**Hand-over after the customer visit: high-speed motorized milling spindle**

The customer builds compact machining centres for small aluminium, copper and plastic parts. They need a cartridge spindle, complete with its motor, for a new head. They will take 300 a year. It is a premium product: accuracy and uptime sell it, and price comes second.

**Work**
- At least 38,000 rpm, and 15 kW from 17,000 rpm up.
- Cutting force up to 900 N across the spindle face, with 300 N pulling the tool out.
- HSK-E32 holders, changed automatically and held with at least 6 kN. A tool must stay held if every supply fails.
- The socket must be cleaned at each change. The control must know whether a tool is held, released or missing.
- Cutting fluid through the tool, and also from outside onto cutters of different lengths.

**Fit**
- The head has a 120 H6 bore and eight M6 threads on a 132 mm circle. The spindle goes in from the front, so nothing behind its mounting face may be wider than the bore.
- Room: 90 mm in front of the mounting face and 470 mm behind it, without hoses and plugs. All services come from behind.
- At most 40 kg, for the vertical drive.
- IP54 against chips and fluid spray.
- The parts that wear in tool changes must be replaceable with the spindle in the machine.

**On the machine**
- Inverter to 1,500 Hz, water at 25 °C (5 L/min, 4 bar), air at 6 bar, hydraulic oil at 60 to 80 bar, and cutting fluid at 5 and 50 bar. A lubrication unit can be added.

**Our side**
We have turning, milling, grinding, honing, gear cutting, wire erosion, coil winding, balancing, a clean assembly room and test benches. Regular suppliers do castings, forgings, stampings, sheet metal, mouldings, springs, heat treatment and coatings.

# The design

## What 38,000 rpm and 15 kW ask for

15 kW at 17,000 rpm is 15,000 / 1,780 = 8.4 Nm. I rate the spindle at 17 kW from 15,000 to 42,000 rpm, which is 10.8 Nm, with 13.4 Nm for short spells.

The front bearing pair is centred 48.5 mm behind the spindle face and the rear pair 261 mm further back. The 900 N side force therefore loads the front pair with 900 × 309.5 / 261 = 1.07 kN.

## Six choices that fix the layout

| Choice | Taken | Alternative | Why it loses |
|---|---|---|---|
| Motor position | round the shaft | coupled behind | closes the shaft's rear end, where release force and 50 bar fluid must enter |
| Rotor | magnets | squirrel cage | 3 % slip at 15 kW puts 450 W into the shaft between the bearings |
| Lubrication | oil-air | grease | 56.5 mm mean diameter × 38,000 rpm = 2.1 million, too fast for long grease life |
| Preload | springs | fixed spacers | a shaft 20 K warmer grows 261 × 12e-6 × 20 = 0.06 mm and slackens the pairs |
| Holding force | springs and a wedge | springs alone | five nested discs fit only 20 times in 120 mm; after the 3.5 mm stroke about 4 kN is left |
| Release | oil | air at 6 bar | 3 kN needs an 83 mm piston, where the cables must pass |

## Motor and water inside a 120 mm body

The housing bore is 96 mm. Its 12 mm wall carries the services in 5.2 mm drillings on a 53 mm radius, which leaves 2.4 mm to the bore and 1.9 mm at the reliefs for O-rings.

The stator core is 86 mm outside, 54 mm inside and 120 mm long. Its shear at 10.8 Nm is 10.8 / (π/2 × 0.054² × 0.12) = 20 kPa, moderate for a water-cooled motor. A spiral groove in the aluminium jacket carries 5 L/min at about 3.5 m/s.

Four poles need 1,400 Hz at 42,000 rpm, inside the inverter's range. Above 500 Hz the inverter weakens the field, so the machine needs a voltage limiter in case it trips there.

At top speed the magnets press outward with ρω²(R³ − r³)/3R = 11 MPa. A carbon-fibre band stretched by 0.15 mm presses inward about twice as hard.

## Bearings that stay loaded

Two 45 × 68 × 12 hybrid bearings locate the nose and two 30 × 55 × 13 carry the rear. They are listed for 46,000 and 56,000 rpm with oil-air. Twelve springs of 85 N push the rear sleeve back with 1,020 N.

Against that pull:
- the cutter, 300 N
- the through coolant, 5 MPa on a 5 mm seal, 98 N
- the side load's axial share, 1.07 kN × 1.22 × tan 15° = 350 N
- with the nose down, the weight of shaft and tool, about 6 kg, 60 N

The sum is about 810 N.

## From 2.4 kN of spring to the holder

One hundred disc springs in 50 nested pairs give 2.4 kN clamped and 3.0 kN released. They pull a cone with an 18° wedge under six fingers, which hook behind the holder's 30° shoulder. With friction 0.15 (8.5°) the force is 2.4 × 1/tan 26.5° × 20.6/16.7 × 1/tan 38.5° = 7.5 kN. At friction 0.1 it is about 9.4 kN.

The fingers have no pins. They rock on their heels in a shaft groove and come out from the front once the cone is off.

## Releasing without loading the balls

At 60 bar the piston gives 6 MPa × 1,071 mm² = 6.4 kN, less 0.43 kN for its return spring. That is twice the 3.0 kN of the discs. In running it stands 4.5 mm clear of the drawbar nut; air returns it, and the spring does so if air fails.

The nose nut's rim meets the nozzle ring after 0.1 mm, so the ring's screws take the release force past the balls. The drawbar then moves 3.5 mm in the shaft. A collar on it opens only in this position and lets cleaning air from the coolant line reach the taper and four holes in the face. Three switches read a flange on the drawbar nut.

## Keeping fluid out and services apart

Nothing rubs at the nose. The nut's hub runs 0.3 mm clear of the cover, and seal air blows the gap out. Six ball nozzles swivel 35° to suit cutter length. Behind the front seat each fluid passage has its own O-ring at every joint.

A one-piece body behind the front seat would need drillings 422 mm deep, 81 diameters. I split it into the housing (257 mm) and four rear sections. Screws through all four would be 166 mm long with their heads, and the brief leaves only 470 − 393 = 77 mm behind the cylinder to draw them. So four M5 × 100 screws hold the sensor housing and rear seat, and four M6 × 60 hold the cylinder and plate, which come off alone. At 80 bar each screw carries 8.6 / 4 = 2.1 kN.

## Pieces, materials and processes

At 300 a year nearly everything is turned from bar and ground where it fits; tooling for castings would not save that work.

| Pieces | Material | Process | What it asks of the shape |
|---|---|---|---|
| Housing, front seat, cover, rear sections | 42CrMo4 | turn, drill, grind; nickel | spigots, plugged cross drillings |
| Shaft, drawbar nut | 31CrMoV9 | turn, nitride, grind | thread reliefs |
| Sleeve, piston, cone, spring seat | 16MnCr5 | turn, case-harden, grind | grinding stock |
| Bearing spacers | 100Cr6 | turn, harden, grind | flat, parallel faces |
| Jacket, switch carrier | 6061-T6 | turn, mill | groove to cutter width |
| Stator core | NO20 sheet | stamp, stack, bond | 2.8 mm teeth |
| Winding, potting | copper, epoxy | wind, cast under vacuum | room round the end windings |
| Rotor sleeve, balance rings | 42CrMo4, titanium | turn, grind the sleeve, shrink on | tapped balancing holes in the rings |
| Drawbar, finger spacer | 42CrMo4 | turn, mill, grind | cutter room between ribs |
| Guide collar | CuAl10 bronze | turn | seal grooves |
| Fingers | H13, titanium nitride | turn as a ring, wire-cut | slits, round roots |
| Nose nut, retainer; nozzle ring, encoder wheel | 42CrMo4; C45 | turn, drill; grind nut and retainer, hob the wheel | run-out for the hob |
| Union tube | stainless 303 | turn | spanner flats |
| Preload and return springs | spring steel | coil | closed ends |

Bought: bearings, disc springs, magnets, band, rotary union, nozzles, encoder head, switches, temperature probes, seals, sockets, glands, fittings, leads, clips, lock nut, pin and screws.

## Order of assembly

1. Wind the core, shrink the jacket on, pot it and slide it into the housing.
2. Build and balance the rotor on the shaft. Fit drawbar, discs and nut, then the front seat and bearings.
3. Insert the shaft unit from the front. Fit cover, nose nut and nozzle ring.
4. Thread the rear sections over the leads, fitting the sleeve, rear bearings, encoder, tie screws and switches on the way.
5. Fit piston, cylinder, cylinder screws, union and connections.
6. Fit fingers and cone last. Test for leaks, earth, holding force and run-out.

## Check against the brief

| Target | Verdict |
|---|---|
| 38,000 rpm | to be tested; bearings listed for 46,000, shaft bending still open |
| 15 kW from 17,000 rpm | to be tested; rated 17 kW from 15,000 |
| 900 N across, 300 N pull | by calculation 810 of the 1,020 N preload is used up, which leaves 210 N for sleeve friction, to be measured; bearing life to be worked out |
| 6 kN on HSK-E32 | to be tested; 7.5 kN worked out |
| Held without supplies | by calculation: disc springs and wedge give the 7.5 kN without any supply; to be tested with all supplies off |
| Socket cleaning, three tool states | provided; to be tested |
| Fluid through the tool and outside | provided; union listed for 50 bar |
| Bore and bolt circle | met: body 120 h6, eight 6.6 mm holes on 132 mm, rear sections 119.6 mm |
| 90 mm in front, 470 mm behind | met: 81 mm with the cone forward, 419 mm |
| 40 kg | about 32.5 kg estimated; to be weighed |
| IP54 | to be tested |
| Wear parts changed in the machine | partly met: fingers and cone come out from the front; disc springs and valve seals need cylinder and plate drawn off, which a trial in the head must still show (see piston service) |
| Premium cost level | not costed |
| Accuracy and uptime | not shown yet; run-out to be measured, endurance to be tested |
| Machine's supplies | 1,400 of 1,500 Hz, and oil enough at 60 bar by calculation; water flow at 4 bar to be measured; the customer must add an oil-air unit and a voltage limiter |

Weak spots:
- **Shaft bending.** On rigid supports the first mode is (π/2L²)√(EI/m) ≈ 1,000 Hz, with L = 0.261 m, EI ≈ 27 kN·m² and m ≈ 14.5 kg/m. Real bearings lower it towards the 700 Hz of top speed, where whirl could break the rotor or throw the tool. This is the first thing to measure. Until the inverter caps the speed at 80 % of the mode measured with the heaviest tool clamped, the spindle may run only on a guarded test bench; 38,000 rpm needs 633 / 0.8 = 792 Hz, and if the mode is lower, the shaft or its bearings must be made stiffer before release.
- **Fingers.** Stress is estimated at up to 700 MPa, so they need an endurance test.
- **Sleeve.** Bearing heat takes most of its 0.02 mm play. If it sticks, the bearings lose their preload, so its sliding must be proved hot at top speed before release; if it binds, it must be ground smaller.
- **Fitting by grinding.** Nose nut, cover, retainer and sleeve are ground to suit each spindle.
- **Piston service.** Changing it means drawing cylinder and plate off over the leads, which also frees the discs and the drawbar with its valve seals. The contacts of the two signal sockets push out with their cores on, as fixed ones would have to be unsoldered in the machine. The cylinder screws with their heads need 66 of the 77 mm behind the cylinder; the union's tube and body, 93 mm long, stay in the cylinder and come off with it. A trial in the customer's head must show that there is room behind for this and that the balance holds; if room is short, we must ask the customer for more, and if the balance is lost, it must be trimmed with set screws in the nose nut's balancing holes.

design.py (build123d, millimetres) builds the pieces and their assembly, and ends with product, the parts list, where each made piece names the folder of its shop programs. Its other words: bodies: what moves as one, the first standing still; joins: how the copies of a body hold; joints: a tree, each at 0 in the pose drawn; after: joints that move first; holds_by: the pair that keeps a setting, or hand, or load; flexible: thin and springy; stops: copies that meet at the end of a range; followers: pushed along until they touch; springs: their two ends; order: each copy with the way it comes from, and how far; show: about six seconds of the product at work; stands: false if it is held, hung or bolted down; mounted: what a wall, door or bench holds; part_of: the larger machine; yearly: how many are made in a year; spec: the ratings, loads, sizes and flows of such a product; harnesses: wires and cables with their ends, holds and runs, cut to length. Part 1 of 4:

FILE: design.py
"""Motorized milling spindle: 120 mm cartridge, 17 kW, 42,000 rpm, HSK-E32.

Each piece is built about z, which points from the nose to the rear. Angles run from the top toward the viewer's side.
"""
from math import cos, inf, radians, sin, tan
from typing import NamedTuple

from build123d import *


EDGE = 0.4  # chamfer on turned edges
FIT, RUN = 0.02, 0.04  # play of a spigot and of a slide
NIP = 0.02  # cover and retainer are ground to suit, to press on the outer rings before they seat


class Step(NamedTuple):
    """One length of a turned face, up to z = to: plain, tapering to d2, or threaded."""
    d: float
    to: float
    edges: tuple = (EDGE, EDGE)
    d2: float = 0
    pitch: float = 0


class Groove(NamedTuple):
    z: float  # its middle
    width: float
    d: float  # its floor


class Turned(NamedTuple):
    start: float
    outside: list
    inside: list
    grooves: list = []
    recesses: list = []  # grooves in the bore
    reliefs: list = []  # shallow ones with ramps, which let O-rings pass a cross hole


class Holes(NamedTuple):
    """Holes along the axis from the face at z, to the rear if depth is positive. kind: drill, flat, bore, ream, sink or gun."""
    name: str
    places: list
    z: float
    depth: float
    d: float
    kind: str = "drill"
    pitch: float = 0  # tapped to depth, and drilled three pitches further


class Cross(NamedTuple):
    """A radial hole from radius outer down to inner, its mouth tapped to thread_depth or countersunk to sink."""
    angle: float
    z: float
    outer: float
    inner: float
    d: float
    thread: float = 0
    thread_depth: float = 0
    sink: float = 0


def evenly(count, first=0):
    return [first + 360 * k / count for k in range(count)]


def ring(radius, *angles):
    return [(radius * cos(radians(a)), radius * sin(radians(a))) for a in angles]


def offsets(radius, angle, steps):
    """Places given as (outward, sideways) steps from a point on a circle."""
    return [tuple(Vector(radius + u, v).rotate(Axis.Z, angle))[:2] for u, v in steps]


# Main sizes, and stations along the spindle from the face of the nozzle ring
BODY_D, NOSE_D, FLANGE_D = 120, 118, 148  # the body goes into the machine's head: 120 h6
REAR_D = BODY_D - 0.4  # the rear sections pass through the head's bore first
BORE = 96
RING_L, COVER_L, FRONT_SEAT_L, HOUSING_L, REAR_SEAT_L, SENSOR_L, PLATE_L, CYLINDER_L = 10, 10, 15, 257, 18, 80, 18, 49
X_COVER = RING_L
X_FRONT_SEAT = X_COVER + COVER_L
X_HOUSING = X_FRONT_SEAT + FRONT_SEAT_L
X_REAR_SEAT = X_HOUSING + HOUSING_L
X_SENSOR = X_REAR_SEAT + REAR_SEAT_L
X_PLATE = X_SENSOR + SENSOR_L
X_CYLINDER = X_PLATE + PLATE_L
X_END = X_CYLINDER + CYLINDER_L
X_SHAFT, X_NOSE_NUT, X_CONE = -8.5, -2.5, -13.5
SPIGOT, SPIGOT_L = BORE - FIT, 6

# Services run along one circle in the wall, each at its angle
WALL_R, PASSAGE_D = 53, 5.2
SEAL_AIR, WATER_IN, RETURN_AIR = 11.25, 78.75, -11.25
EXHAUST, COOLANT, WATER_OUT, REAR_OIL, FRONT_OIL = 180, 232.5, WATER_IN + 180, 281.25, 315
PROBE = 145  # the lead of the bearing probe, which ends in the hole of the signal socket
TO_NOSE = [SEAL_AIR, EXHAUST, COOLANT, FRONT_OIL, PROBE]
TO_HOUSING = TO_NOSE + [WATER_IN, WATER_OUT]
TO_REAR_SEAT = TO_HOUSING + [REAR_OIL]
TO_PLATE = [a for a in TO_REAR_SEAT if a != PROBE] + [RETURN_AIR]
INNER_R, JET_FEED_D = 38.5, 3  # drillings beside the front bearings
POCKET_D, SMALL_POCKET_D, POCKET_DEEP = 8, 6, 0.75  # O-rings 6 x 1 and 4 x 1 at the passage joints
SEAL_W, SEAL_DEEP = 2.65, 1.6  # groove for a cord of 2
THIN_SEAL_W, THIN_SEAL_DEEP = 2, 1.2  # and for a cord of 1.5
RELIEF_W, RELIEF_DEEP, RAMP = 5, 0.5, 18
PLUG, PLUG_DRILL, PLUG_L, PLUG_RUN_OUT = 5, 4.2, 4, 3.2  # M5 set screws, set in sealant, close the cross drillings
POWER, SIGNAL = [206, 270, 333], [52, 137]  # angles of the glands and sockets
CABLE_R, CABLE_HOLE = 41, 9
SIGNAL_WAYS = ring(CABLE_R, *SIGNAL)
CABLE_D, ENCODER_LEAD_D, SENSOR_LEAD_D, PROBE_LEAD_D = 7.6, 5, 3, 1.8  # leads of the phases, the encoder, the switches and the winding probe, the bearing probe

# Screws
RING_SCREWS = ring(42.5, *evenly(8, 22.5))  # M4, through nozzle ring and cover
FRONT_SCREWS = ring(WALL_R, *evenly(8, 22.5))  # M5
REAR_SCREWS = ring(WALL_R, *evenly(4, 65))  # M5
TIE_SCREWS = ring(WALL_R + 1, *evenly(4, 35))  # M5, through sensor housing and rear seat
CYLINDER_SCREWS = ring(WALL_R, *evenly(4, 25))  # M6, through cylinder and plate, which come off alone; short enough to be drawn in the machine
FRONT_HEAD_DEEP, REAR_HEAD_DEEP, CYLINDER_HEAD_DEEP = 5.5, 8, 17


class Bearing(NamedTuple):
    bore: float
    od: float
    width: float
    corner: float
    ball: float
    balls: int
    tight: float  # interference on the shaft, more than the ring grows at top speed


# Two tandem pairs, back to back
FRONT, REAR = Bearing(45, 68, 12, 0.6, 6.35, 22, 0.02), Bearing(30, 55, 13, 1, 7.25, 15, 0.01)  # 71909 and 7006
X_FRONT_PAIR, FRONT_SPACER_L = 22, 12
X_REAR_PAIR, REAR_SPACER_L = 280, 16
X_FRONT_OIL = X_FRONT_PAIR + FRONT.width + FRONT_SPACER_L / 2
X_REAR_OIL = X_REAR_PAIR + REAR.width + REAR_SPACER_L / 2
X_FRONT_SHOULDER = 2 * X_FRONT_OIL - X_FRONT_PAIR
X_REAR_END = 2 * X_REAR_OIL - X_REAR_PAIR


def shaft_seal(z, d):
    return Groove(z, SEAL_W, d - 2 * SEAL_DEEP)


def bore_seal(z, d):
    return Groove(z, SEAL_W, d + 2 * SEAL_DEEP)


def relief(z, d):
    return Groove(z, RELIEF_W, d + 2 * RELIEF_DEEP)


def pockets(z, way, *angles):
    return Holes("O-ring pockets", ring(WALL_R, *angles), z, way * POCKET_DEEP, POCKET_D, "flat")


def passages(z, depth, *angles, kind="drill"):
    return Holes("passages", ring(WALL_R, *angles), z, depth, PASSAGE_D, kind)


def cable_ways(places, front, rear, d=CABLE_HOLE):
    """Through holes with chamfered mouths."""
    mouth = d + 1.4
    return [Holes("cable ways", places, front, rear - front, d), *[Holes("cable way chamfers", places, z, way * mouth / 2, mouth, "sink") for z, way in ((front, 1), (rear, -1))]]


def plugged(angle, z, outer, inner, sunk=0.3):
    return Cross(angle, z, outer, inner, PLUG_DRILL, PLUG, sunk + PLUG_L + PLUG_RUN_OUT)


# Nose nut: clamps the front bearings and forms the labyrinth. In a tool change its rim
# crosses STOP_GAP and rests on the nozzle ring, so that the release force passes the balls by.
# Its hub is ground to suit, which sets that gap within the axial play of the mounted front bearings.
NUT_D, NUT_RIM_D, NUT_HUB_D, NOSE_THREAD, SHAFT_NOSE_D = 70, 76, 52, 44, 42
LIP_L, STOP_GAP, LABYRINTH_GAP = 4, 0.1, 0.6
NOSE_NUT = Turned(0, [Step(NUT_D, LIP_L + STOP_GAP - X_NOSE_NUT, (0.8, 0)), Step(NUT_RIM_D, 12), Step(NUT_HUB_D, X_FRONT_PAIR - X_NOSE_NUT)],
                  [Step(SHAFT_NOSE_D + FIT, 7, (0.8, 0)), Step(NOSE_THREAD, 21.5, (0, 0.6), pitch=1), Step(FRONT.bore + 0.2, X_FRONT_PAIR - X_NOSE_NUT)],
                  [Groove(z, 1.5, NUT_HUB_D - 2) for z in (15.5, 18.5)], [Groove(8.5, 3, NOSE_THREAD + 0.6)])
NOSE_NUT_HOLES = [Holes("balancing holes M4", ring(28.5, *evenly(12)), 0, 6, 4, pitch=0.7),
                  Holes("spanner holes", ring(30.5, *evenly(4, -15)), 0, 6, 4)]

NOZZLE_R, NOZZLE_D, NOZZLE_L, NOZZLE_BALL, BALL_SUNK, BALL_PROUD = 52, 10, 7, 8.4, 1.7, 1.9
NOZZLE_ANGLES, NOZZLE_AIM = evenly(6, 30), 35
NOZZLES = ring(NOZZLE_R, *NOZZLE_ANGLES)
NOZZLE_RING = Turned(0, [Step(NOSE_D, RING_L, (0.8, 0.2))], [Step(NUT_D + 1, LIP_L, (1, EDGE)), Step(NUT_RIM_D + 1, RING_L)])
NOZZLE_RING_HOLES = [Holes("screw holes", RING_SCREWS, 0, RING_L, 4.5), Holes("countersinks", RING_SCREWS, 0, 4.48, 8.96, "sink"),
                     Holes("nozzle feeds", NOZZLES, 0, RING_L, 4), Holes("nozzle seats", NOZZLES, 0, NOZZLE_L, NOZZLE_D, "bore")]

# Front cover: clamps the outer rings, and carries the ring channels as (radius, width, depth)
COVER_RECESS = COVER_L - 1
FRONT_COVER = Turned(0, [Step(NOSE_D, COVER_L, (0.2, EDGE)), Step(FRONT.od - FIT, X_FRONT_PAIR - X_COVER + NIP, (0, 0.3))],
                     [Step(NUT_HUB_D + LABYRINTH_GAP, COVER_RECESS), Step(63, X_FRONT_PAIR - X_COVER + NIP, (0, 0.2))])
CHANNEL_SEALS, CHANNEL_CORD, CHANNEL_SEAL_DEEP = (94, 111), 1.5, 1.15
CHANNELS = [(NOZZLE_R, 3, 4), (37, 3, 3)] + [((bore + CHANNEL_CORD) / 2, 2, CHANNEL_SEAL_DEEP) for bore in CHANNEL_SEALS]  # coolant, seal air, O-rings
DRAIN_SLOT_W, DRAIN_SLOT_FROM, DRAIN_SLOT_FLOOR = 5, 30, 7.5
FRONT_COVER_HOLES = [Holes("screw holes", RING_SCREWS, 0, COVER_L, 4.5), Holes("seal air", ring(INNER_R, SEAL_AIR), 0, COVER_L, JET_FEED_D),
                     passages(COVER_L, -7, COOLANT)]

# Front bearing seat: water runs round its spigot on the way to the motor. Its oil drain also empties the motor room,
# and a lip keeps what gathers there out of the bearings.
X_JACKET, X_SEAT_WATER, SEAT_CROSS = 69, 53, 8.5
PROBE_R, PROBE_L = FRONT.od / 2 + 1.5, 10  # the probe's tip lies over the first outer ring
SEAT_END, SEAT_DRAIN = X_JACKET - 0.5 - X_FRONT_SEAT, 44.3
SEAT_SEALS = [X_SEAT_WATER - X_FRONT_SEAT + side * 7 for side in (-1, 1)]
COLLAR_D, SEAT_LIP_D, SEAT_LIP_END = 52, 60, SEAT_END + 1.5
FRONT_SEAT = Turned(0, [Step(NOSE_D, FRONT_SEAT_L, (EDGE, 0.8)), Step(SPIGOT, SEAT_END, (0, 0.8)), Step(SEAT_LIP_D, SEAT_LIP_END)],
                    [Step(FRONT.od, X_FRONT_SHOULDER - X_FRONT_SEAT), Step(62, 46.5), Step(COLLAR_D + LABYRINTH_GAP, SEAT_LIP_END)],
                    [Groove(X_SEAT_WATER - X_FRONT_SEAT, 7, 89)] + [shaft_seal(z, BORE) for z in SEAT_SEALS])
FRONT_SEAT_HOLES = [Holes("M4 for the cover", RING_SCREWS, 0, 12, 4, pitch=0.7), Holes("screw holes", FRONT_SCREWS, 0, FRONT_SEAT_L, 5.5),
                    Holes("counterbores", FRONT_SCREWS, 0, FRONT_HEAD_DEEP, 9, "flat"), passages(0, FRONT_SEAT_L, COOLANT), pockets(0, 1, COOLANT),
                    Holes("seal air", ring(INNER_R, SEAL_AIR), 0, SEAT_CROSS + 1.5, JET_FEED_D),
                    Holes("oil-air", ring(INNER_R, FRONT_OIL), 0, X_FRONT_OIL - X_FRONT_SEAT + 1.5, JET_FEED_D),
                    Holes("oil drain", ring(INNER_R, EXHAUST), 0, SEAT_END, PASSAGE_D),
                    Holes("small O-ring pockets", ring(INNER_R, SEAL_AIR, FRONT_OIL), 0, POCKET_DEEP, SMALL_POCKET_D, "flat"),
                    passages(FRONT_SEAT_L, -9.5, SEAL_AIR, EXHAUST, FRONT_OIL, PROBE), pockets(FRONT_SEAT_L, -1, *TO_NOSE, WATER_OUT)]
FRONT_SEAT_CROSS = [*[plugged(a, SEAT_CROSS, NOSE_D / 2, INNER_R - 1, 1) for a in (SEAL_AIR, EXHAUST, FRONT_OIL)],
                    plugged(FRONT_OIL, X_FRONT_OIL - X_FRONT_SEAT, BORE / 2, FRONT.od / 2 - 1), Cross(EXHAUST, SEAT_DRAIN, BORE / 2, 30, 3),
                    Cross(PROBE, SEAT_CROSS, NOSE_D / 2, PROBE_R, 3.1), plugged(PROBE, SEAT_CROSS, NOSE_D / 2, PROBE_R + PROBE_L, 1)]

# Housing. Machine flange: 8 x M6 socket screws and two M6 jacking holes on a circle of 132
FLANGE_FROM, FLANGE_TO, BOLT_R = 6, 29, 66
X_JACKET_SCREW, JACKET_SCREW = 73, 90
X_BOND, BONDS, BOND_HEAD, BOND_SUNK = 74.5, (205, 287), 11.2, 0.6  # two screws draw the jacket's bare land onto the housing and earth the core
X_WATER_IN, X_WATER_OUT, X_REAR_DRAIN = 90, 234, 278
BOLTS = ring(BOLT_R, *evenly(8, 22.5))
HOUSING = Turned(0, [Step(NOSE_D, FLANGE_FROM), Step(FLANGE_D, FLANGE_TO, (0.8, 0.8)), Step(BODY_D, HOUSING_L)], [Step(BORE, HOUSING_L, (0.8, 0.8))],
                 reliefs=[relief(x - X_HOUSING, BORE) for x in (X_SEAT_WATER, X_WATER_IN, X_WATER_OUT, X_REAR_DRAIN)])
HOUSING_HOLES = [Holes("bolt holes", BOLTS, FLANGE_FROM, FLANGE_TO - FLANGE_FROM, 6.6), Holes("counterbores", BOLTS, FLANGE_FROM, 9, 10.5, "flat"),
                 Holes("jacking holes M6", ring(BOLT_R, *evenly(2)), FLANGE_FROM, FLANGE_TO - FLANGE_FROM, 6, pitch=1),
                 Holes("M5 for the front seat", FRONT_SCREWS, 0, 12.5, 5, pitch=0.8),
                 Holes("M5 for the rear seat", REAR_SCREWS, HOUSING_L, -12, 5, pitch=0.8), Holes("M5 for the tie screws", TIE_SCREWS, HOUSING_L, -12, 5, pitch=0.8),
                 passages(0, HOUSING_L, *TO_NOSE, kind="gun"), passages(HOUSING_L, X_SEAT_WATER - 3 - X_REAR_SEAT, WATER_IN, kind="gun"),
                 passages(0, X_WATER_IN + 3 - X_HOUSING, WATER_OUT, kind="gun"), passages(HOUSING_L, X_WATER_OUT - 3 - X_REAR_SEAT, WATER_OUT, kind="gun")]
HOUSING_CROSS = [*[plugged(a, X_SEAT_WATER - X_HOUSING, FLANGE_D / 2, BORE / 2 - 1, 6) for a in (WATER_IN, WATER_OUT)],
                 *[plugged(a, x - X_HOUSING, BODY_D / 2, BORE / 2 - 1) for a, x in ((WATER_OUT, X_WATER_IN), (WATER_OUT, X_WATER_OUT), (EXHAUST, X_REAR_DRAIN))]]
JACKET_SCREW_HOLES = [Cross(JACKET_SCREW, X_JACKET_SCREW - X_HOUSING, BODY_D / 2, BORE / 2 - 3, 4.2, 5, 14),
                      *[Cross(a, X_BOND - X_HOUSING, BODY_D / 2, BORE / 2 - 1, 5.5, sink=BOND_HEAD + 2 * BOND_SUNK) for a in BONDS]]

# Motor: 24 slots, four poles, 11 Nm at 67 A. From 500 to 1400 Hz the inverter weakens the field; a voltage limiter guards it if it trips there.
# The jacket swells on the core, and its play allows for that.
X_CORE, CORE_L, CORE_D, CORE_BORE, CORE_SHRINK = 105, 120, 86, 54, 0.09
SLOTS, TOOTH_W, SLOT_FROM, SLOT_TO, SLOT_MOUTH = 24, 2.8, 28, 35.6, 1.8
HEAD_L, HEAD_GAP, HEAD_D, HEAD_BORE = 20, 2, 80, 57  # end windings
POTTING_L, POTTING_D = HEAD_GAP + HEAD_L + 2, CORE_D - 2  # resin shuts them in and leads their heat to the jacket
X_HEADS, LEAD_R = X_CORE + CORE_L + HEAD_GAP + HEAD_L, 38.5  # the phase leads are welded to the rear end winding, and cast in
WINDING_PROBE_D, X_WINDING_PROBE = 2, X_HEADS - 1 - PROBE_L  # the Pt1000 lies on that end winding, in line with its way through the rear seat
JACKET_L, JACKET_NECK, WATER_W, WATER_D, WATER_LEAD, JACKET_SEALS = 180, 76, 8, 90, 12, (12, 174)
WATER_FROM, WATER_TO = X_WATER_IN - X_JACKET, X_WATER_OUT - X_JACKET
JACKET = Turned(0, [Step(BORE - RUN - CORE_SHRINK, JACKET_L, (0.8, 0.8))], [Step(JACKET_NECK, X_CORE - X_JACKET, (EDGE, 0)), Step(CORE_D, JACKET_L, (0, 0.8))],
                [Groove(z, WATER_W + 1, WATER_D - 0.4) for z in (WATER_FROM, WATER_TO)] + [shaft_seal(z, BORE) for z in JACKET_SEALS],
                [Groove(X_CORE - X_JACKET - POTTING_L / 2, POTTING_L, POTTING_D)])
JACKET_KEYHOLE = Cross(JACKET_SCREW, X_JACKET_SCREW - X_JACKET, BORE / 2, BORE / 2 - 2, 5.1)
JACKET_CROSS = [JACKET_KEYHOLE, *[Cross(a, X_BOND - X_JACKET, BORE / 2, JACKET_NECK / 2 - 3, 4.2, 5, 12) for a in BONDS]]
ROTOR_BORE, ROTOR_SHRINK, YOKE_D, MAGNET_D, ROTOR_D, GLUE = 38, 0.06, 43, 50, 53, 0.04
POLES, MAGNET_ROWS, MAGNET_ARC, BALANCE_L = 4, 2, 89, 10
ROTOR_SLEEVE = Turned(0, [Step(YOKE_D - GLUE, CORE_L)], [Step(ROTOR_BORE, CORE_L, (0.8, 0.8))])
BALANCE_RING = Turned(0, [Step(MAGNET_D, BALANCE_L)], [Step(ROTOR_BORE, BALANCE_L, (0.6, 0.6))])
BALANCE_HOLES = [Holes("balancing holes M3", ring(22, *evenly(16)), 0, 5.5, 3, pitch=0.5)]


def outer_spacer(bearing, length, bore, relieved):
    """Its faces touch the outer rings only; oil-air goes from the groove to a jet at each side."""
    return Turned(0, [Step(bearing.od - 0.1, length)], [Step(relieved, 0.8, (0.2, 0)), Step(bore, length - 0.8), Step(relieved, length, (0, 0.2))],
                  [Groove(length / 2, 3, bearing.od - 2)])


def jets(length, radius):
    return Holes("jets", ring(radius, 0), 0.8, length - 1.6, 1.2)


FRONT_JET_R, REAR_JET_R = 27.2, 20.2  # between inner ring and cage
FRONT_OUTER_SPACER, REAR_OUTER_SPACER = outer_spacer(FRONT, FRONT_SPACER_L, 51, 62.4), outer_spacer(REAR, REAR_SPACER_L, 37, 49.4)
FRONT_JETS, REAR_JETS = [jets(FRONT_SPACER_L, FRONT_JET_R)], [jets(REAR_SPACER_L, REAR_JET_R)]
FRONT_JET_FEED = [Cross(0, FRONT_SPACER_L / 2, FRONT.od / 2 - 1, FRONT_JET_R - 0.2, 2)]
REAR_JET_FEED = [Cross(0, REAR_SPACER_L / 2, REAR.od / 2 - 1, REAR_JET_R - 0.2, 2)]
FRONT_INNER_SPACER = Turned(0, [Step(50, FRONT_SPACER_L, (0.2, 0.2))], [Step(FRONT.bore + RUN, FRONT_SPACER_L, (0.2, 0.2))])
REAR_INNER_SPACER = Turned(0, [Step(36, REAR_SPACER_L, (0.2, 0.2))], [Step(REAR.bore + RUN, REAR_SPACER_L, (0.2, 0.2))])

# Rear bearing seat, and the sleeve that springs push back to preload all four bearings
X_SLEEVE, SLEEVE_D, SLEEVE_PLAY, SEAT_WALL, TAIL_D = 268, 68, 1, 6, 36
SLEEVE_FIT = 0.02  # the sleeve is ground to its measured bore, and still slides when the bearings have warmed it
SEAT_FLOOR = X_SLEEVE - SLEEVE_PLAY - X_REAR_SEAT
SLEEVE_L = X_REAR_END + 2 - X_SLEEVE
SPRING_WIRE, SPRING_D, SPRING_COILS, SPRING_FREE, SPRING_L = 1.2, 6.5, 5, 14, 11  # 12 x 85 N, more than cutter and coolant pull at the shaft
SPRINGS, PIN = ring(29, *evenly(12, 15)), ring(29, 0)
RETAINER_SCREWS = ring(30.75, *evenly(4, 45))  # M3
POWER_WAYS, SENSOR_WAY, LEAD_SEAL_D, LEAD_SEAL_L = ring(CABLE_R, *POWER), SIGNAL_WAYS[1:], 10, 8  # seals round the leads keep spent oil out of the motor
REAR_SEAT = Turned(SEAT_FLOOR - SEAT_WALL, [Step(SPIGOT, 0, (0.8, 0)), Step(REAR_D, REAR_SEAT_L), Step(SPIGOT, REAR_SEAT_L + SPIGOT_L)],
                   [Step(TAIL_D + LABYRINTH_GAP, SEAT_FLOOR), Step(SLEEVE_D, REAR_SEAT_L + SPIGOT_L, (0, 0.8))], reliefs=[relief(X_REAR_OIL - X_REAR_SEAT, SLEEVE_D)])
REAR_SEAT_HOLES = [*cable_ways(POWER_WAYS, REAR_SEAT.start, REAR_SEAT_L + SPIGOT_L), *cable_ways(SENSOR_WAY, REAR_SEAT.start, REAR_SEAT_L + SPIGOT_L, PASSAGE_D),
                   Holes("seats of the lead seals", POWER_WAYS, REAR_SEAT_L + SPIGOT_L, -LEAD_SEAL_L, LEAD_SEAL_D, "flat"),
                   Holes("motor drain", ring(44.5, EXHAUST), REAR_SEAT.start, X_REAR_DRAIN + 1 - X_REAR_SEAT - REAR_SEAT.start, 4.2),
                   Holes("pin hole", PIN, REAR_SEAT.start, SEAT_WALL, 2.98, "ream"), pockets(0, 1, *TO_HOUSING),
                   passages(REAR_SEAT_L, -REAR_SEAT_L, *TO_HOUSING), passages(REAR_SEAT_L, -12, REAR_OIL), pockets(REAR_SEAT_L, -1, *TO_REAR_SEAT),
                   Holes("screw holes", REAR_SCREWS, REAR_SEAT_L, -REAR_SEAT_L, 5.5), Holes("counterbores", REAR_SCREWS, REAR_SEAT_L, -REAR_HEAD_DEEP, 9, "flat"),
                   Holes("tie screw holes", TIE_SCREWS, REAR_SEAT_L, -REAR_SEAT_L, 5.5)]
REAR_SEAT_CROSS = [plugged(REAR_OIL, X_REAR_OIL - X_REAR_SEAT, REAR_D / 2, SLEEVE_D / 2 - 1), Cross(EXHAUST, X_REAR_DRAIN - X_REAR_SEAT, BORE / 2, SLEEVE_D / 2 - 1, 4.2)]
SLEEVE_SEALS = [X_REAR_OIL - X_SLEEVE + side * 7 for side in (-1, 1)]
SLEEVE = Turned(0, [Step(SLEEVE_D - SLEEVE_FIT, SLEEVE_L, (0.8, EDGE))], [Step(TAIL_D + LABYRINTH_GAP, 8), Step(47, X_REAR_PAIR - X_SLEEVE), Step(REAR.od, SLEEVE_L)],
                [Groove(X_REAR_OIL - X_SLEEVE, 5, SLEEVE_D - 2)] + [shaft_seal(z, SLEEVE_D) for z in SLEEVE_SEALS])
SLEEVE_HOLES = [Holes("spring pockets", SPRINGS, 0, SPRING_L - SLEEVE_PLAY, SPRING_D + 0.5, "flat"), Holes("pin hole", PIN, 0, 5, 3.2),
                Holes("M3 for the retainer", RETAINER_SCREWS, SLEEVE_L, -6.5, 3, pitch=0.5)]
SLEEVE_CROSS = [Cross(REAR_OIL, X_REAR_OIL - X_SLEEVE, SLEEVE_D / 2 - 1, REAR.od / 2 - 1, 3), Cross(EXHAUST, X_REAR_DRAIN - X_SLEEVE, SLEEVE_D / 2, 22.5, 2.5)]

# Retainer and encoder
RETAINER_D, RETAINER_L, RETAINER_HEAD_DEEP = 72, 8, 3.3
ENCODER_TEETH, ENCODER_MODULE, WHEEL_HUB_L, WHEEL_L, ENCODER_GAP = 128, 0.4, 9, 17, 0.2
MARK_L, MARK_CUT = 4, 2  # the rear track keeps one tooth, the reference mark
WHEEL_D = ENCODER_MODULE * (ENCODER_TEETH + 2)
READER, READER_R, READER_L = 45, 31.5, 10  # the head stands ahead of its socket, and its screened cable leaves to the rear
READER_FEET = [(READER_R, -8), (READER_R, 8)]
READER_SCREWS = offsets(0, READER, READER_FEET)
RETAINER = Turned(-NIP, [Step(REAR.od - FIT, 2, (0.2, 0)), Step(RETAINER_D, RETAINER_L)], [Step(50, 6.5, (0.2, 0)), Step(TAIL_D + LABYRINTH_GAP, RETAINER_L)])
RETAINER_HOLES = [Holes("screw holes", RETAINER_SCREWS, RETAINER_L, -6, 3.4), Holes("counterbores", RETAINER_SCREWS, RETAINER_L, -RETAINER_HEAD_DEEP, 6, "flat"),
                  Holes("M3 for the encoder head", READER_SCREWS, RETAINER_L, -6, 3, pitch=0.5)]
RETAINER_CROSS = [Cross(EXHAUST, 4.8, RETAINER_D / 2, 24, 2.5)]
ENCODER_WHEEL = Turned(0, [Step(TAIL_D, WHEEL_HUB_L), Step(WHEEL_D, WHEEL_L, (0, 0))], [Step(REAR.bore + REAR.tight + FIT, WHEEL_L)])
X_LOCK_NUT = X_REAR_END + WHEEL_L

# Tool clamp. It is drawn where a tool is clamped, with the piston just touching the drawbar nut.
RELEASE, OVERTRAVEL, PISTON_BACK = 3.5 + STOP_GAP, 2.5, 4.5  # travel from there; the last 0.5 of the release knock the holder out
BAR_D, BAR_THREAD, BAR_BORE, GUIDE_D = 10.15, 8, 3, 14
BAR_KEY, BAR_KEY_DEEP = 4, 5  # a hexagon key holds the drawbar while its nut is tightened
X_BAR, X_GUIDE, GUIDE_L, X_BAR_SHOULDER, X_BAR_END = 11.5, 31.5, 18, 318, 338
DISC_D, DISC_BORE, DISC_T, DISC_PAIRS, STACK_L = 20, 10.2, 1.1, 50, 119.5  # 2.4 kN clamped, 3 kN released
X_BAR_NUT, BAR_NUT_D, BAR_NUT_FIT, BAR_NUT_L, TARGET_D, TARGET_Z, TARGET_L = 302, 21, 0.015, 70, 28, 62, 2
X_STACK = X_BAR_NUT - STACK_L
TIP_L, LAND_D, CONE_MOUTH, GUIDE_THREAD = 10, 8.1, 8.2, 9
CONE_SEAL = Groove(15, 1.5, CONE_MOUTH - 1.6)  # keeps the coolant from passing the cone's thread
# The guide collar is also the valve for the cleaning air, which comes down the drawbar in a tool change. Its port lies between two O-rings;
# on release the front one leaves the bore, and the air passes between the fingers to the taper and to the holes in the shaft's face.
AIR_PORT, AIR_PORT_W, AIR_HOLE, VALVE_SEALS = 5.5, 3, 2, (2, 11.5)
BAR_PORT = X_GUIDE + AIR_PORT - X_BAR
DRAWBAR = Turned(0, [Step(BAR_THREAD, TIP_L, (0.7, 0), pitch=1), Step(BAR_THREAD, TIP_L + 2, d2=LAND_D), Step(LAND_D, X_GUIDE - X_BAR),
                     Step(GUIDE_THREAD, X_GUIDE + GUIDE_L - X_BAR, (0.5, 0), pitch=0.75), Step(BAR_D, X_BAR_SHOULDER - X_BAR, (0, EDGE)),
                     Step(BAR_THREAD, X_BAR_END - X_BAR, (0, 0.7), pitch=1)],
                 [Step(BAR_BORE, X_BAR_END - X_BAR - BAR_KEY_DEEP - 1, (0, 0)), Step(BAR_KEY, X_BAR_END - X_BAR, (0, 0))],
                 [Groove(TIP_L + 1, 2, BAR_THREAD - 1.4), CONE_SEAL, *[Groove(x - X_BAR - 1, 2, GUIDE_THREAD - 1.1) for x in (X_GUIDE, X_GUIDE + GUIDE_L)],
                  Groove(BAR_PORT, AIR_PORT_W, GUIDE_THREAD - 1.1), Groove(X_BAR_SHOULDER + 1 - X_BAR, 2, BAR_THREAD - 1.4)])
DRAWBAR_CROSS = [Cross(a, BAR_PORT, GUIDE_THREAD / 2, 1, AIR_HOLE) for a in evenly(2)]
GUIDE = Turned(0, [Step(GUIDE_D - RUN, GUIDE_L, (0.2, EDGE))], [Step(GUIDE_THREAD, GUIDE_L, (0, 0), pitch=0.75)],
               [*[Groove(z, THIN_SEAL_W, GUIDE_D - 2 * THIN_SEAL_DEEP) for z in VALVE_SEALS], Groove(AIR_PORT - 0.5, AIR_PORT_W + 1, GUIDE_D - 0.8), Groove(AIR_PORT, AIR_PORT_W, GUIDE_D - 1.6)],
               [Groove(AIR_PORT, AIR_PORT_W, GUIDE_THREAD + 1)])
GUIDE_CROSS = [Cross(a, AIR_PORT, GUIDE_D / 2, GUIDE_THREAD / 2, AIR_HOLE) for a in evenly(2)]
SPRING_ROOM, SPRING_SEAT_L = 20.6, 12  # the seat of the disc springs also guides the drawbar at its middle, against whirling
SPRING_SEAT_FIT = 0.03  # the rotor's shrink fit and band close the shaft's bore by about half of this
SPRING_SEAT = Turned(0, [Step(SPRING_ROOM - SPRING_SEAT_FIT, SPRING_SEAT_L, (EDGE, 0.1))], [Step(BAR_D + RUN, SPRING_SEAT_L)])
ROD_D, PILOT_D, PILOT_L, UNION_THREAD_L, NUT_SEAL = 20, 9, 5, 8, 6  # the union's stem is centred by a ground pilot and face in the nut
BAR_NUT = Turned(0, [Step(BAR_NUT_D - BAR_NUT_FIT, TARGET_Z - TARGET_L / 2), Step(TARGET_D, TARGET_Z + TARGET_L / 2, (0.2, 0.2)), Step(ROD_D, BAR_NUT_L)],
                 [Step(BAR_D + 0.15, X_BAR_SHOULDER - X_BAR_NUT, (0.2, 0)), Step(BAR_THREAD, X_BAR_END + 2 - X_BAR_NUT, (0, 0), pitch=1), Step(BAR_THREAD - 1, BAR_NUT_L - PILOT_L - UNION_THREAD_L - 2, (0, 0)),
                  Step(BAR_THREAD, BAR_NUT_L - PILOT_L, (0, 0), pitch=1), Step(PILOT_D, BAR_NUT_L, (0, 0.2))], [], [Groove(NUT_SEAL, THIN_SEAL_W, BAR_D + 2 * THIN_SEAL_DEEP)])
CONE_D, CONE_L, CONE_NECK, CONE_THREAD_FROM, CONE_THREAD_TO, TUBE_SEAL, LOCK_SCREW_L = 15.4, 43, 10.6, 16, 36, 6, 6
WEDGE, WEDGE_FROM, WEDGE_TO, SPREAD = 18, 8.7, 11.8, 35  # the steep ramp spreads the fingers, the wedge makes 7 to 9 kN of the springs' force


def wedge_d(z):
    return CONE_D - 2 * (z - WEDGE_FROM) * tan(radians(WEDGE))


CONE = Turned(0, [Step(13.4, 2.5), Step(14.5, 7, (0.2, 0)), Step(CONE_D, WEDGE_FROM, (0.2, 0)), Step(CONE_D, WEDGE_TO, d2=wedge_d(WEDGE_TO)),
                  Step(wedge_d(WEDGE_TO), WEDGE_TO + (wedge_d(WEDGE_TO) - CONE_NECK) / 2 / tan(radians(SPREAD)), d2=CONE_NECK), Step(CONE_NECK, CONE_L, (0, 0.2))],
              [Step(6.4, CONE_THREAD_FROM - 2, (0.8, 0)), Step(BAR_THREAD - 1, CONE_THREAD_FROM, (0, 0)), Step(BAR_THREAD, CONE_THREAD_TO, (0, 0), pitch=1),
               Step(CONE_MOUTH, CONE_L)], [], [Groove(TUBE_SEAL, 2, 8.4)])  # takes the holder's coolant tube of 6
CONE_FLATS, GUIDE_FLATS, BAR_NUT_FLATS = (12, 0, 5.5), (12, GUIDE_L - 4, GUIDE_L), (17, BAR_NUT_L - 6, BAR_NUT_L)  # across, from z, to z
# Fingers: the heel grips a groove in the shaft, the hook the holder's shoulder (HSK 32, DIN 69893: 30 degrees, 19 across at 8.92 behind the face)
CLAMP_D, CLAMP_Z, HOOK_ANGLE, HOOK_LEAD = 19, 8.92, 30, 0.35
FINGERS, FINGER_SLIT, FINGER_D, WAIST_D, STEM_D, ROOT_R = 6, 2.2, 19.4, 16.4, 18.2, 0.5
FINGER_TIP, PAD_FROM, PAD_TO, WAIST_END, STEM_Z = 4.2, 5, 5.8, 17, 19.5  # the pad lies on the cone's wedge
HEEL_D, HEEL_Z, HEEL_END, HEEL_PLAY, HEEL_ROCK, HEEL_PIVOT, FINGER_SWING = 21.4, 26, 30, 0.1, 5, 10.05, (-4.9, 2.1)  # its back and top slope by HEEL_ROCK
HEEL_END_D = HEEL_D - 2 * (HEEL_END - HEEL_Z) * tan(radians(HEEL_ROCK))
WAIST_Z = CLAMP_Z + (CLAMP_D - WAIST_D) / 2 * tan(radians(HOOK_ANGLE))
PAD_D, PAD_END_D, FINGER_BORE = wedge_d(PAD_FROM + X_SHAFT - X_CONE), wedge_d(PAD_TO + X_SHAFT - X_CONE), CONE_NECK + 0.3
GARTER, GARTER_ROOM = Groove(21.5, 3, 17.2), 20.6  # a stretched rubber ring in a round groove draws the fingers in; at speed it lies on the wall of its room
FINGER = Turned(FINGER_TIP, [Step(FINGER_D, CLAMP_Z - HOOK_LEAD, (0.6, 0)), Step(FINGER_D, CLAMP_Z, d2=CLAMP_D), Step(CLAMP_D, WAIST_Z, d2=WAIST_D), Step(WAIST_D, WAIST_END),
                             Step(WAIST_D, STEM_Z, d2=STEM_D), Step(STEM_D, HEEL_Z), Step(HEEL_D, HEEL_END, (0.15, 0), d2=HEEL_END_D)],
                [Step(PAD_D + 2 * (PAD_FROM - FINGER_TIP), PAD_FROM, (0, 0), d2=PAD_D), Step(PAD_D, PAD_TO, d2=PAD_END_D), Step(PAD_END_D, HEEL_Z, d2=FINGER_BORE),
                 Step(FINGER_BORE, HEEL_END - (HEEL_END_D - FINGER_BORE) / 2 * tan(radians(HEEL_ROCK)), (0, 0))])
# The six ribs of the spacer lie in notches of the heels, and keep the fingers evenly spaced
RIB_W, RIB_H, NOTCH_W, NOTCH_FLOOR, SPACER_D, SPACER_BORE, SPACER_TIGHT = 1.4, 1.2, 1.5, 28.4, 19, 15.4, 0.03
SPACER_Z, SPACER_END, VALVE_LEAD_IN = HEEL_END + HEEL_PLAY, 39.6, 1.2
FINGER_SPACER = Turned(SPACER_Z - RIB_H, [Step(SPACER_D + SPACER_TIGHT, SPACER_END, (0, EDGE))], [Step(SPACER_BORE, SPACER_END, (0, 0))])

# Shaft. Tool socket HSK-E32 (DIN 69063): taper 1:9.98, 24 across at 3.2 behind the face, for a shank 16 long
TAPER, GAUGE_D, GAUGE_Z, TAPER_L, TAPER_ROOM = 1 / 9.98, 24, 3.2, 16.5, 19.5
SHAFT_L, AIR_R = 359.5, 14.2
SHAFT = Turned(0, [Step(SHAFT_NOSE_D, 14.5), Step(NOSE_THREAD, 28.5, (0.6, 0), pitch=1), Step(FRONT.bore + FRONT.tight, X_FRONT_SHOULDER - X_SHAFT, (0.6, 0)), Step(COLLAR_D, X_JACKET + 1 - X_SHAFT),
                   Step(44, X_CORE - BALANCE_L - X_SHAFT), Step(ROTOR_BORE + ROTOR_SHRINK, X_CORE + CORE_L + BALANCE_L + 1 - X_SHAFT), Step(TAIL_D, X_REAR_PAIR - X_SHAFT),
                   Step(REAR.bore + REAR.tight, X_LOCK_NUT - 3 - X_SHAFT), Step(REAR.bore, SHAFT_L, (0, 1), pitch=1.5)],
               [Step(GAUGE_D + GAUGE_Z * TAPER, TAPER_ROOM, (0.3, 0), d2=GAUGE_D - (TAPER_ROOM - GAUGE_Z) * TAPER), Step(GARTER_ROOM, GARTER.z + 1.5, (0.2, 0)), Step(STEM_D + 2 * ROOT_R, SPACER_Z),
                Step(SPACER_D, SPACER_END), Step(SPACER_BORE, SPACER_END + VALVE_LEAD_IN, (0, 0), d2=GUIDE_D), Step(GUIDE_D, X_GUIDE + GUIDE_L + OVERTRAVEL - X_SHAFT, (0, 0)),
                Step(11, X_STACK - SPRING_SEAT_L - X_SHAFT, (0, 0)), Step(SPRING_ROOM, X_BAR_NUT - 7 - X_SHAFT, (0, 0)), Step(BAR_NUT_D, SHAFT_L)],
               [Groove(27.25, 2.5, NOSE_THREAD - 1.5), Groove(X_LOCK_NUT - 3 - X_SHAFT, 3, REAR.bore - 2.2),
                Groove(X_FRONT_SHOULDER - X_SHAFT - 1, 2, FRONT.bore - 0.6), Groove(X_REAR_PAIR - X_SHAFT + 1, 2, REAR.bore - 0.6)],
               [Groove((TAPER_L + TAPER_ROOM) / 2, TAPER_ROOM - TAPER_L, 2 * AIR_R + 0.6), Groove((HEEL_Z + SPACER_Z) / 2, SPACER_Z - HEEL_Z, HEEL_D + 0.2)])
SHAFT_HOLES = [Holes("cleaning air holes", ring(AIR_R, *evenly(4)), 0, TAPER_L + 1.5, 2)]
SHAFT_FLATS = (27, X_REAR_OIL - X_SHAFT - 7, X_REAR_OIL - X_SHAFT + 7)  # between the rear bearings; they hold the shaft while the nose nut is tightened

# Sensor housing, and the carrier of the three switches, which two set screws hold where it is set
X_CARRIER, CARRIER_T, CARRIER_BOSS_D, CARRIER_BORE, SWITCH_GAP = 344, 12, 48, 36, 0.3
CARRIER_SCREWS, CARRIER_SCREW_L = [(45, 348), (67.5, 352)], 10  # angle, station
SWITCHES = [(angle, X_BAR_NUT + TARGET_Z + travel) for angle, travel in ((10, -RELEASE), (85, 0), (120, OVERTRAVEL))]  # released, clamped, empty
SENSOR_HOUSING = Turned(0, [Step(REAR_D, SENSOR_L)], [Step(BORE, SENSOR_L)])
SENSOR_HOUSING_HOLES = [passages(0, SENSOR_L, *TO_REAR_SEAT), Holes("tie screw holes", TIE_SCREWS, 0, SENSOR_L, 5.5),
                        Holes("counterbores", TIE_SCREWS, SENSOR_L, -REAR_HEAD_DEEP, 9, "flat"), Holes("M6 for the cylinder", CYLINDER_SCREWS, SENSOR_L, -12, 6, pitch=1)]
SENSOR_DRAIN = [plugged(EXHAUST, SPIGOT_L + 1, REAR_D / 2, BORE / 2 - 1)]
CARRIER_SCREW_HOLES = [Cross(a, x - X_SENSOR, REAR_D / 2, BORE / 2 - 1, 2.5, 3, 13) for a, x in CARRIER_SCREWS]
CARRIER = Turned(0, [Step(BORE - RUN, CARRIER_T), Step(CARRIER_BOSS_D, 28)], [Step(48, 9), Step(CARRIER_BORE, 28)])
CLIPS, CLIP_R = (68, 102), 44  # two P-clips lead the cable of the farthest switch round the wall
CLIP_W, CLIP_T, CLIP_GAP, CLIP_EYE, CLIP_WASHER = 10, 1.2, 0.2, 9.5, 0.8
CLIP_SCREWS = ring(CLIP_R - CLIP_EYE, *CLIPS)
CARRIER_HOLES = [*cable_ways(POWER_WAYS + SENSOR_WAY + ring(READER_R + 1, READER), 0, CARRIER_T, LEAD_SEAL_D),  # seals in these ways hold the phase leads off the floating retainer
                 Holes("M4 for the clips", CLIP_SCREWS, CARRIER_T, -8, 4, pitch=0.7)]
SWITCH_HOLES = [Cross(a, x - X_CARRIER, CARRIER_BOSS_D / 2, CARRIER_BORE / 2 - 1, 4.5, 5, 7) for a, x in SWITCHES]

# Release cylinder: 6.4 kN at 60 bar. Air returns the piston, and a spring keeps it off the drawbar nut without air
CYLINDER_D, PISTON_L, PISTON_HEAD_L, BUFFER_D, BUFFER_L = 42, 69, 8, 26, 1
PISTON_BORE, PISTON_LIP_D, PISTON_LIP_L = 14, 12.2, 2  # the lip turns the union's leakage back, to the gallery behind the piston
X_PISTON = X_BAR_NUT + BAR_NUT_L
PISTON_HEAD = X_CYLINDER + SPIGOT_L + RELEASE - X_PISTON
CYLINDER_DEEP = SPIGOT_L + RELEASE + PISTON_HEAD_L + BUFFER_L + PISTON_BACK
PLATE_SEAL, CYLINDER_SEAL = -7, CYLINDER_DEEP + 2.8
RETURN_WIRE, RETURN_D, RETURN_COILS, RETURN_FREE, RETURN_FLOOR = 3.5, 32, 4, 54, -4  # 290 N with the piston back, 430 N released
RETURN_L = X_PISTON + PISTON_HEAD - X_PLATE - RETURN_FLOOR
PISTON = Turned(0, [Step(ROD_D - RUN, PISTON_HEAD, (0.8, 0)), Step(CYLINDER_D - RUN, PISTON_HEAD + PISTON_HEAD_L),
                    Step(BUFFER_D, PISTON_HEAD + PISTON_HEAD_L + BUFFER_L, (0, 0.2)), Step(ROD_D - RUN, PISTON_L, (0, 0.8))],
                [Step(PISTON_LIP_D, PISTON_LIP_L, (0, 0)), Step(PISTON_BORE, PISTON_L, (0, 0))], [shaft_seal(PISTON_HEAD + PISTON_HEAD_L / 2, CYLINDER_D)])
GLAND_R = 31
GROMMET_D, GROMMET_SQUEEZE, GROMMET_SEAT, PLATE_WAY = 12, (0.6, 0.4), 16, 10  # grommets grip the signal cables, and keep oil mist from the sockets
GROMMET_HOLES = ring(2.9, 225, 45, 315, 135)  # for the three switches and the winding probe
PLATE = Turned(PLATE_SEAL - 3, [Step(RETURN_D + 8, -SPIGOT_L), Step(SPIGOT, 0), Step(REAR_D, PLATE_L), Step(CYLINDER_D - FIT, PLATE_L + SPIGOT_L)],
               [Step(ROD_D, RETURN_FLOOR), Step(RETURN_D + 1, PLATE_L + SPIGOT_L)], [shaft_seal(PLATE_L + SPIGOT_L / 2, CYLINDER_D)], [bore_seal(PLATE_SEAL, ROD_D)])
PLATE_HOLES = [pockets(0, 1, *TO_REAR_SEAT), passages(PLATE_L, -PLATE_L, *TO_REAR_SEAT), passages(PLATE_L, -12, RETURN_AIR), pockets(PLATE_L, -1, *TO_PLATE),
               Holes("screw holes", CYLINDER_SCREWS, PLATE_L, -PLATE_L, 6.6), *cable_ways(ring(GLAND_R, *POWER), -SPIGOT_L, PLATE_L, PLATE_WAY),
               *cable_ways(SIGNAL_WAYS, -SPIGOT_L, PLATE_L, PLATE_WAY)[:2], Holes("seats of the grommets", SIGNAL_WAYS, PLATE_L, -GROMMET_SEAT, GROMMET_D, "flat"),
               cable_ways(SIGNAL_WAYS, -SPIGOT_L, PLATE_L, GROMMET_D)[-1]]
PLATE_CROSS = [plugged(RETURN_AIR, PLATE_L / 2, REAR_D / 2, RETURN_D / 2 - 1)]

# Connections on the rear face. Pipe threads G1/8 and G1/4 (ISO 228) and M7 x 1 as diameter, pitch, depth of the port
G18, G14, M7 = (9.73, 0.907, 9), (13.16, 1.337, 13), (7, 1, 10)
PORT_R, LARGE_PORT_R, RELEASE_PORT, UNION_DRAIN, SOCKET_R, SOCKET_PITCH = 52, 49.5, ring(25, 100), ring(19.5, 152), 45, 19.8
AIR_PORTS, WATER_PORTS = ring(PORT_R, SEAL_AIR, RETURN_AIR, FRONT_OIL, REAR_OIL), ring(PORT_R, WATER_IN, WATER_OUT)
LARGE_PORTS, GLANDS, SOCKETS, EARTH = ring(LARGE_PORT_R, EXHAUST, COOLANT), ring(GLAND_R, *POWER), ring(SOCKET_R, *SIGNAL), ring(47, 98)
SOCKET_FEET = [(u * SOCKET_PITCH / 2, v * SOCKET_PITCH / 2) for u in (-1, 1) for v in (-1, 1)]
SOCKET_SCREWS = [place for a in SIGNAL for place in offsets(SOCKET_R, a, SOCKET_FEET)]

SOCKET_FLANGE, SOCKET_HEAD_DEEP, SOCKET_SUNK = 6, 2.7, 12
CONTACTS = [ring(6.5, *evenly(9)) + ring(2.7, *evenly(3)), ring(6.5, *evenly(11)) + ring(3.3, *evenly(5)) + [(0, 0)]]  # M23 inserts of 12 and 17, from pin 1 on
TUBE_THREAD, TUBE_THREAD_L, TUBE_PILOT_D, TUBE_PILOT_L, GALLERY_D, GALLERY_W = 22, 10, 23, 2.5, 37, 4
CYLINDER = Turned(0, [Step(REAR_D, CYLINDER_L, (EDGE, 0.8))],
                  [Step(CYLINDER_D, CYLINDER_DEEP, (0.8, 0)), Step(ROD_D, CYLINDER_L - TUBE_THREAD_L, (EDGE, 0)), Step(TUBE_THREAD, CYLINDER_L - TUBE_PILOT_L, (0, 0), pitch=1), Step(TUBE_PILOT_D, CYLINDER_L)], [],
                  [Groove(CYLINDER_DEEP - 1.5, 3, 48), bore_seal(CYLINDER_SEAL, ROD_D), Groove(CYLINDER_L - TUBE_THREAD_L - GALLERY_W / 2, GALLERY_W, GALLERY_D)])
CYLINDER_HOLES = [passages(0, CYLINDER_L - 10, *TO_PLATE), Holes("screw holes", CYLINDER_SCREWS, 0, CYLINDER_L, 6.6), *cable_ways(GLANDS, 0, CYLINDER_L)[:2],
                  Holes("lead-in for the probe's wires", ring(WALL_R - 1, PROBE), 0, 12, POCKET_D, "flat"),  # it opens their passage into the socket's hole
                  Holes("socket holes", SOCKETS, CYLINDER_L, -CYLINDER_L, 20), Holes("counterbores", CYLINDER_SCREWS, CYLINDER_L, -CYLINDER_HEAD_DEEP, 10.5, "flat"),
                  Holes("ports G1/8", AIR_PORTS + WATER_PORTS + RELEASE_PORT, CYLINDER_L, -G18[2], G18[0], pitch=G18[1]),
                  Holes("ports G1/4", LARGE_PORTS, CYLINDER_L, -G14[2], G14[0], pitch=G14[1]), Holes("union drain M7 x 1", UNION_DRAIN, CYLINDER_L, -M7[2], M7[0], pitch=M7[1]),
                  Holes("release oil", RELEASE_PORT, CYLINDER_L, CYLINDER_DEEP - 2.5 - CYLINDER_L, PASSAGE_D),
                  Holes("gland threads M20 x 1.5", GLANDS, CYLINDER_L, -9.5, 20, pitch=1.5), Holes("earth M8", EARTH, CYLINDER_L, -12.5, 8, pitch=1.25),
                  Holes("M2.5 for the sockets", SOCKET_SCREWS, CYLINDER_L, -7, 2.5, pitch=0.45)]

# Rotary union: a short stem on the drawbar nut, and a floating seal that follows it, in a body on a tube through the piston
STEM_L, UNION_HEX_L, SEAL_ROOM, SEAL_D = 12, 6, 6, 5  # the coolant pushes the seal onto the stem with 100 N
X_UNION = X_PISTON + STEM_L + SEAL_ROOM + UNION_HEX_L
TUBE_HEAD, TUBE_HEAD_L = X_END - X_UNION, 26
TUBE_L = TUBE_HEAD + TUBE_HEAD_L
UNION_TUBE = Turned(0, [Step(12, TUBE_HEAD - TUBE_THREAD_L), Step(TUBE_THREAD, TUBE_HEAD - TUBE_PILOT_L, (0.6, 0), pitch=1), Step(TUBE_PILOT_D - FIT, TUBE_HEAD, (0.5, 0)), Step(25, TUBE_L)],
                    [Step(BAR_THREAD, UNION_THREAD_L + 2, (0, 0), pitch=1), Step(BAR_THREAD - 1, UNION_THREAD_L + 5, (0, 0)), Step(5, TUBE_L - G18[2] - 3, (0, 0)),
                     Step(8.8, TUBE_L - G18[2], (0, 0)), Step(G18[0], TUBE_L, (0, 0), pitch=G18[1])], [Groove(TUBE_HEAD - TUBE_PILOT_L - 0.75, 1.5, TUBE_THREAD - 1.4)])
TUBE_FLATS = (22, TUBE_L - 8, TUBE_L)

UP, DOWN = (Align.CENTER, Align.CENTER, Align.MIN), (Align.CENTER, Align.CENTER, Align.MAX)
TURNED_OVER = Rot(180, 0, 0)


def outline(start, steps, side):
    """(radius, z) along a stepped outside (side 1) or bore (side -1), with its proud corners chamfered."""
    points = []
    for before, step, after in zip([None, *steps], steps, [*steps[1:], None]):
        z, r0, r1 = before.to if before else start, step.d / 2, (step.d2 or step.d) / 2
        slope = (r1 - r0) / (step.to - z)
        rise = side * (r0 - (before.d2 or before.d) / 2) if before else inf
        fall = side * (r1 - after.d / 2) if after else inf
        c0, c1 = (max(0, min(edge, height)) for edge, height in zip(step.edges, (rise, fall)))
        points += [(r0 - side * c0, z), (r0 + slope * c0, z + c0), (r1 - slope * c1, step.to - c1), (r1 - side * c1, step.to)]
    return list(dict.fromkeys((round(r, 4), round(z, 4)) for r, z in points))


def ramped(groove):
    """(radius, z) along a relief in a bore, from 1 below its floor on one ramp to the same on the other."""
    return [(groove.d / 2 - below, groove.z + way * (groove.width / 2 + below / tan(radians(RAMP)))) for way, below in ((-1, 1), (-1, 0), (1, 0), (1, 1))]


def half_section(shape):
    with BuildSketch(Plane.XZ) as sketch:
        Polygon(*outline(shape.start, shape.outside, 1), *outline(shape.start, shape.inside, -1)[::-1], align=None)
        for grooves, side in ((shape.grooves, Align.MIN), (shape.recesses, Align.MAX)):
            for groove in grooves:
                with Locations((groove.d / 2, groove.z)):
                    Rectangle(BODY_D, groove.width, align=(side, Align.CENTER), mode=Mode.SUBTRACT)
        for groove in shape.reliefs:
            Polygon(*ramped(groove), align=None, mode=Mode.SUBTRACT)
    return sketch.sketch


def point_length(d, angle=140):
    return d / 2 / tan(radians(angle / 2))


def twist_drill(d, depth, angle=140):
    Cylinder(d / 2, depth, align=UP, mode=Mode.SUBTRACT)
    with Locations((0, 0, depth)):
        Cone(d / 2, 0, point_length(d, angle), align=UP, mode=Mode.SUBTRACT)


def drill(patterns):
    for holes in patterns:
        depth, way = abs(holes.depth), Rot() if holes.depth > 0 else TURNED_OVER
        with Locations(*[Pos(x, y, holes.z) * way for x, y in holes.places]):
            if holes.kind == "sink":
                Cone(holes.d / 2, 0, depth, align=UP, mode=Mode.SUBTRACT)
            elif holes.kind == "drill" and not holes.pitch:
                twist_drill(holes.d, depth)
            else:
                Cylinder(holes.d / 2, depth, align=UP, mode=Mode.SUBTRACT)
            if holes.pitch:
                twist_drill(core(holes.d, holes.pitch), depth + 3 * holes.pitch)


def core(d, pitch):
    """The stock drill for a thread."""
    return round(d - pitch + 0.001, 1)


def radial(angle, radius, z):
    return Rot(0, 0, angle) * Pos(radius, 0, z) * Rot(0, 90, 0)
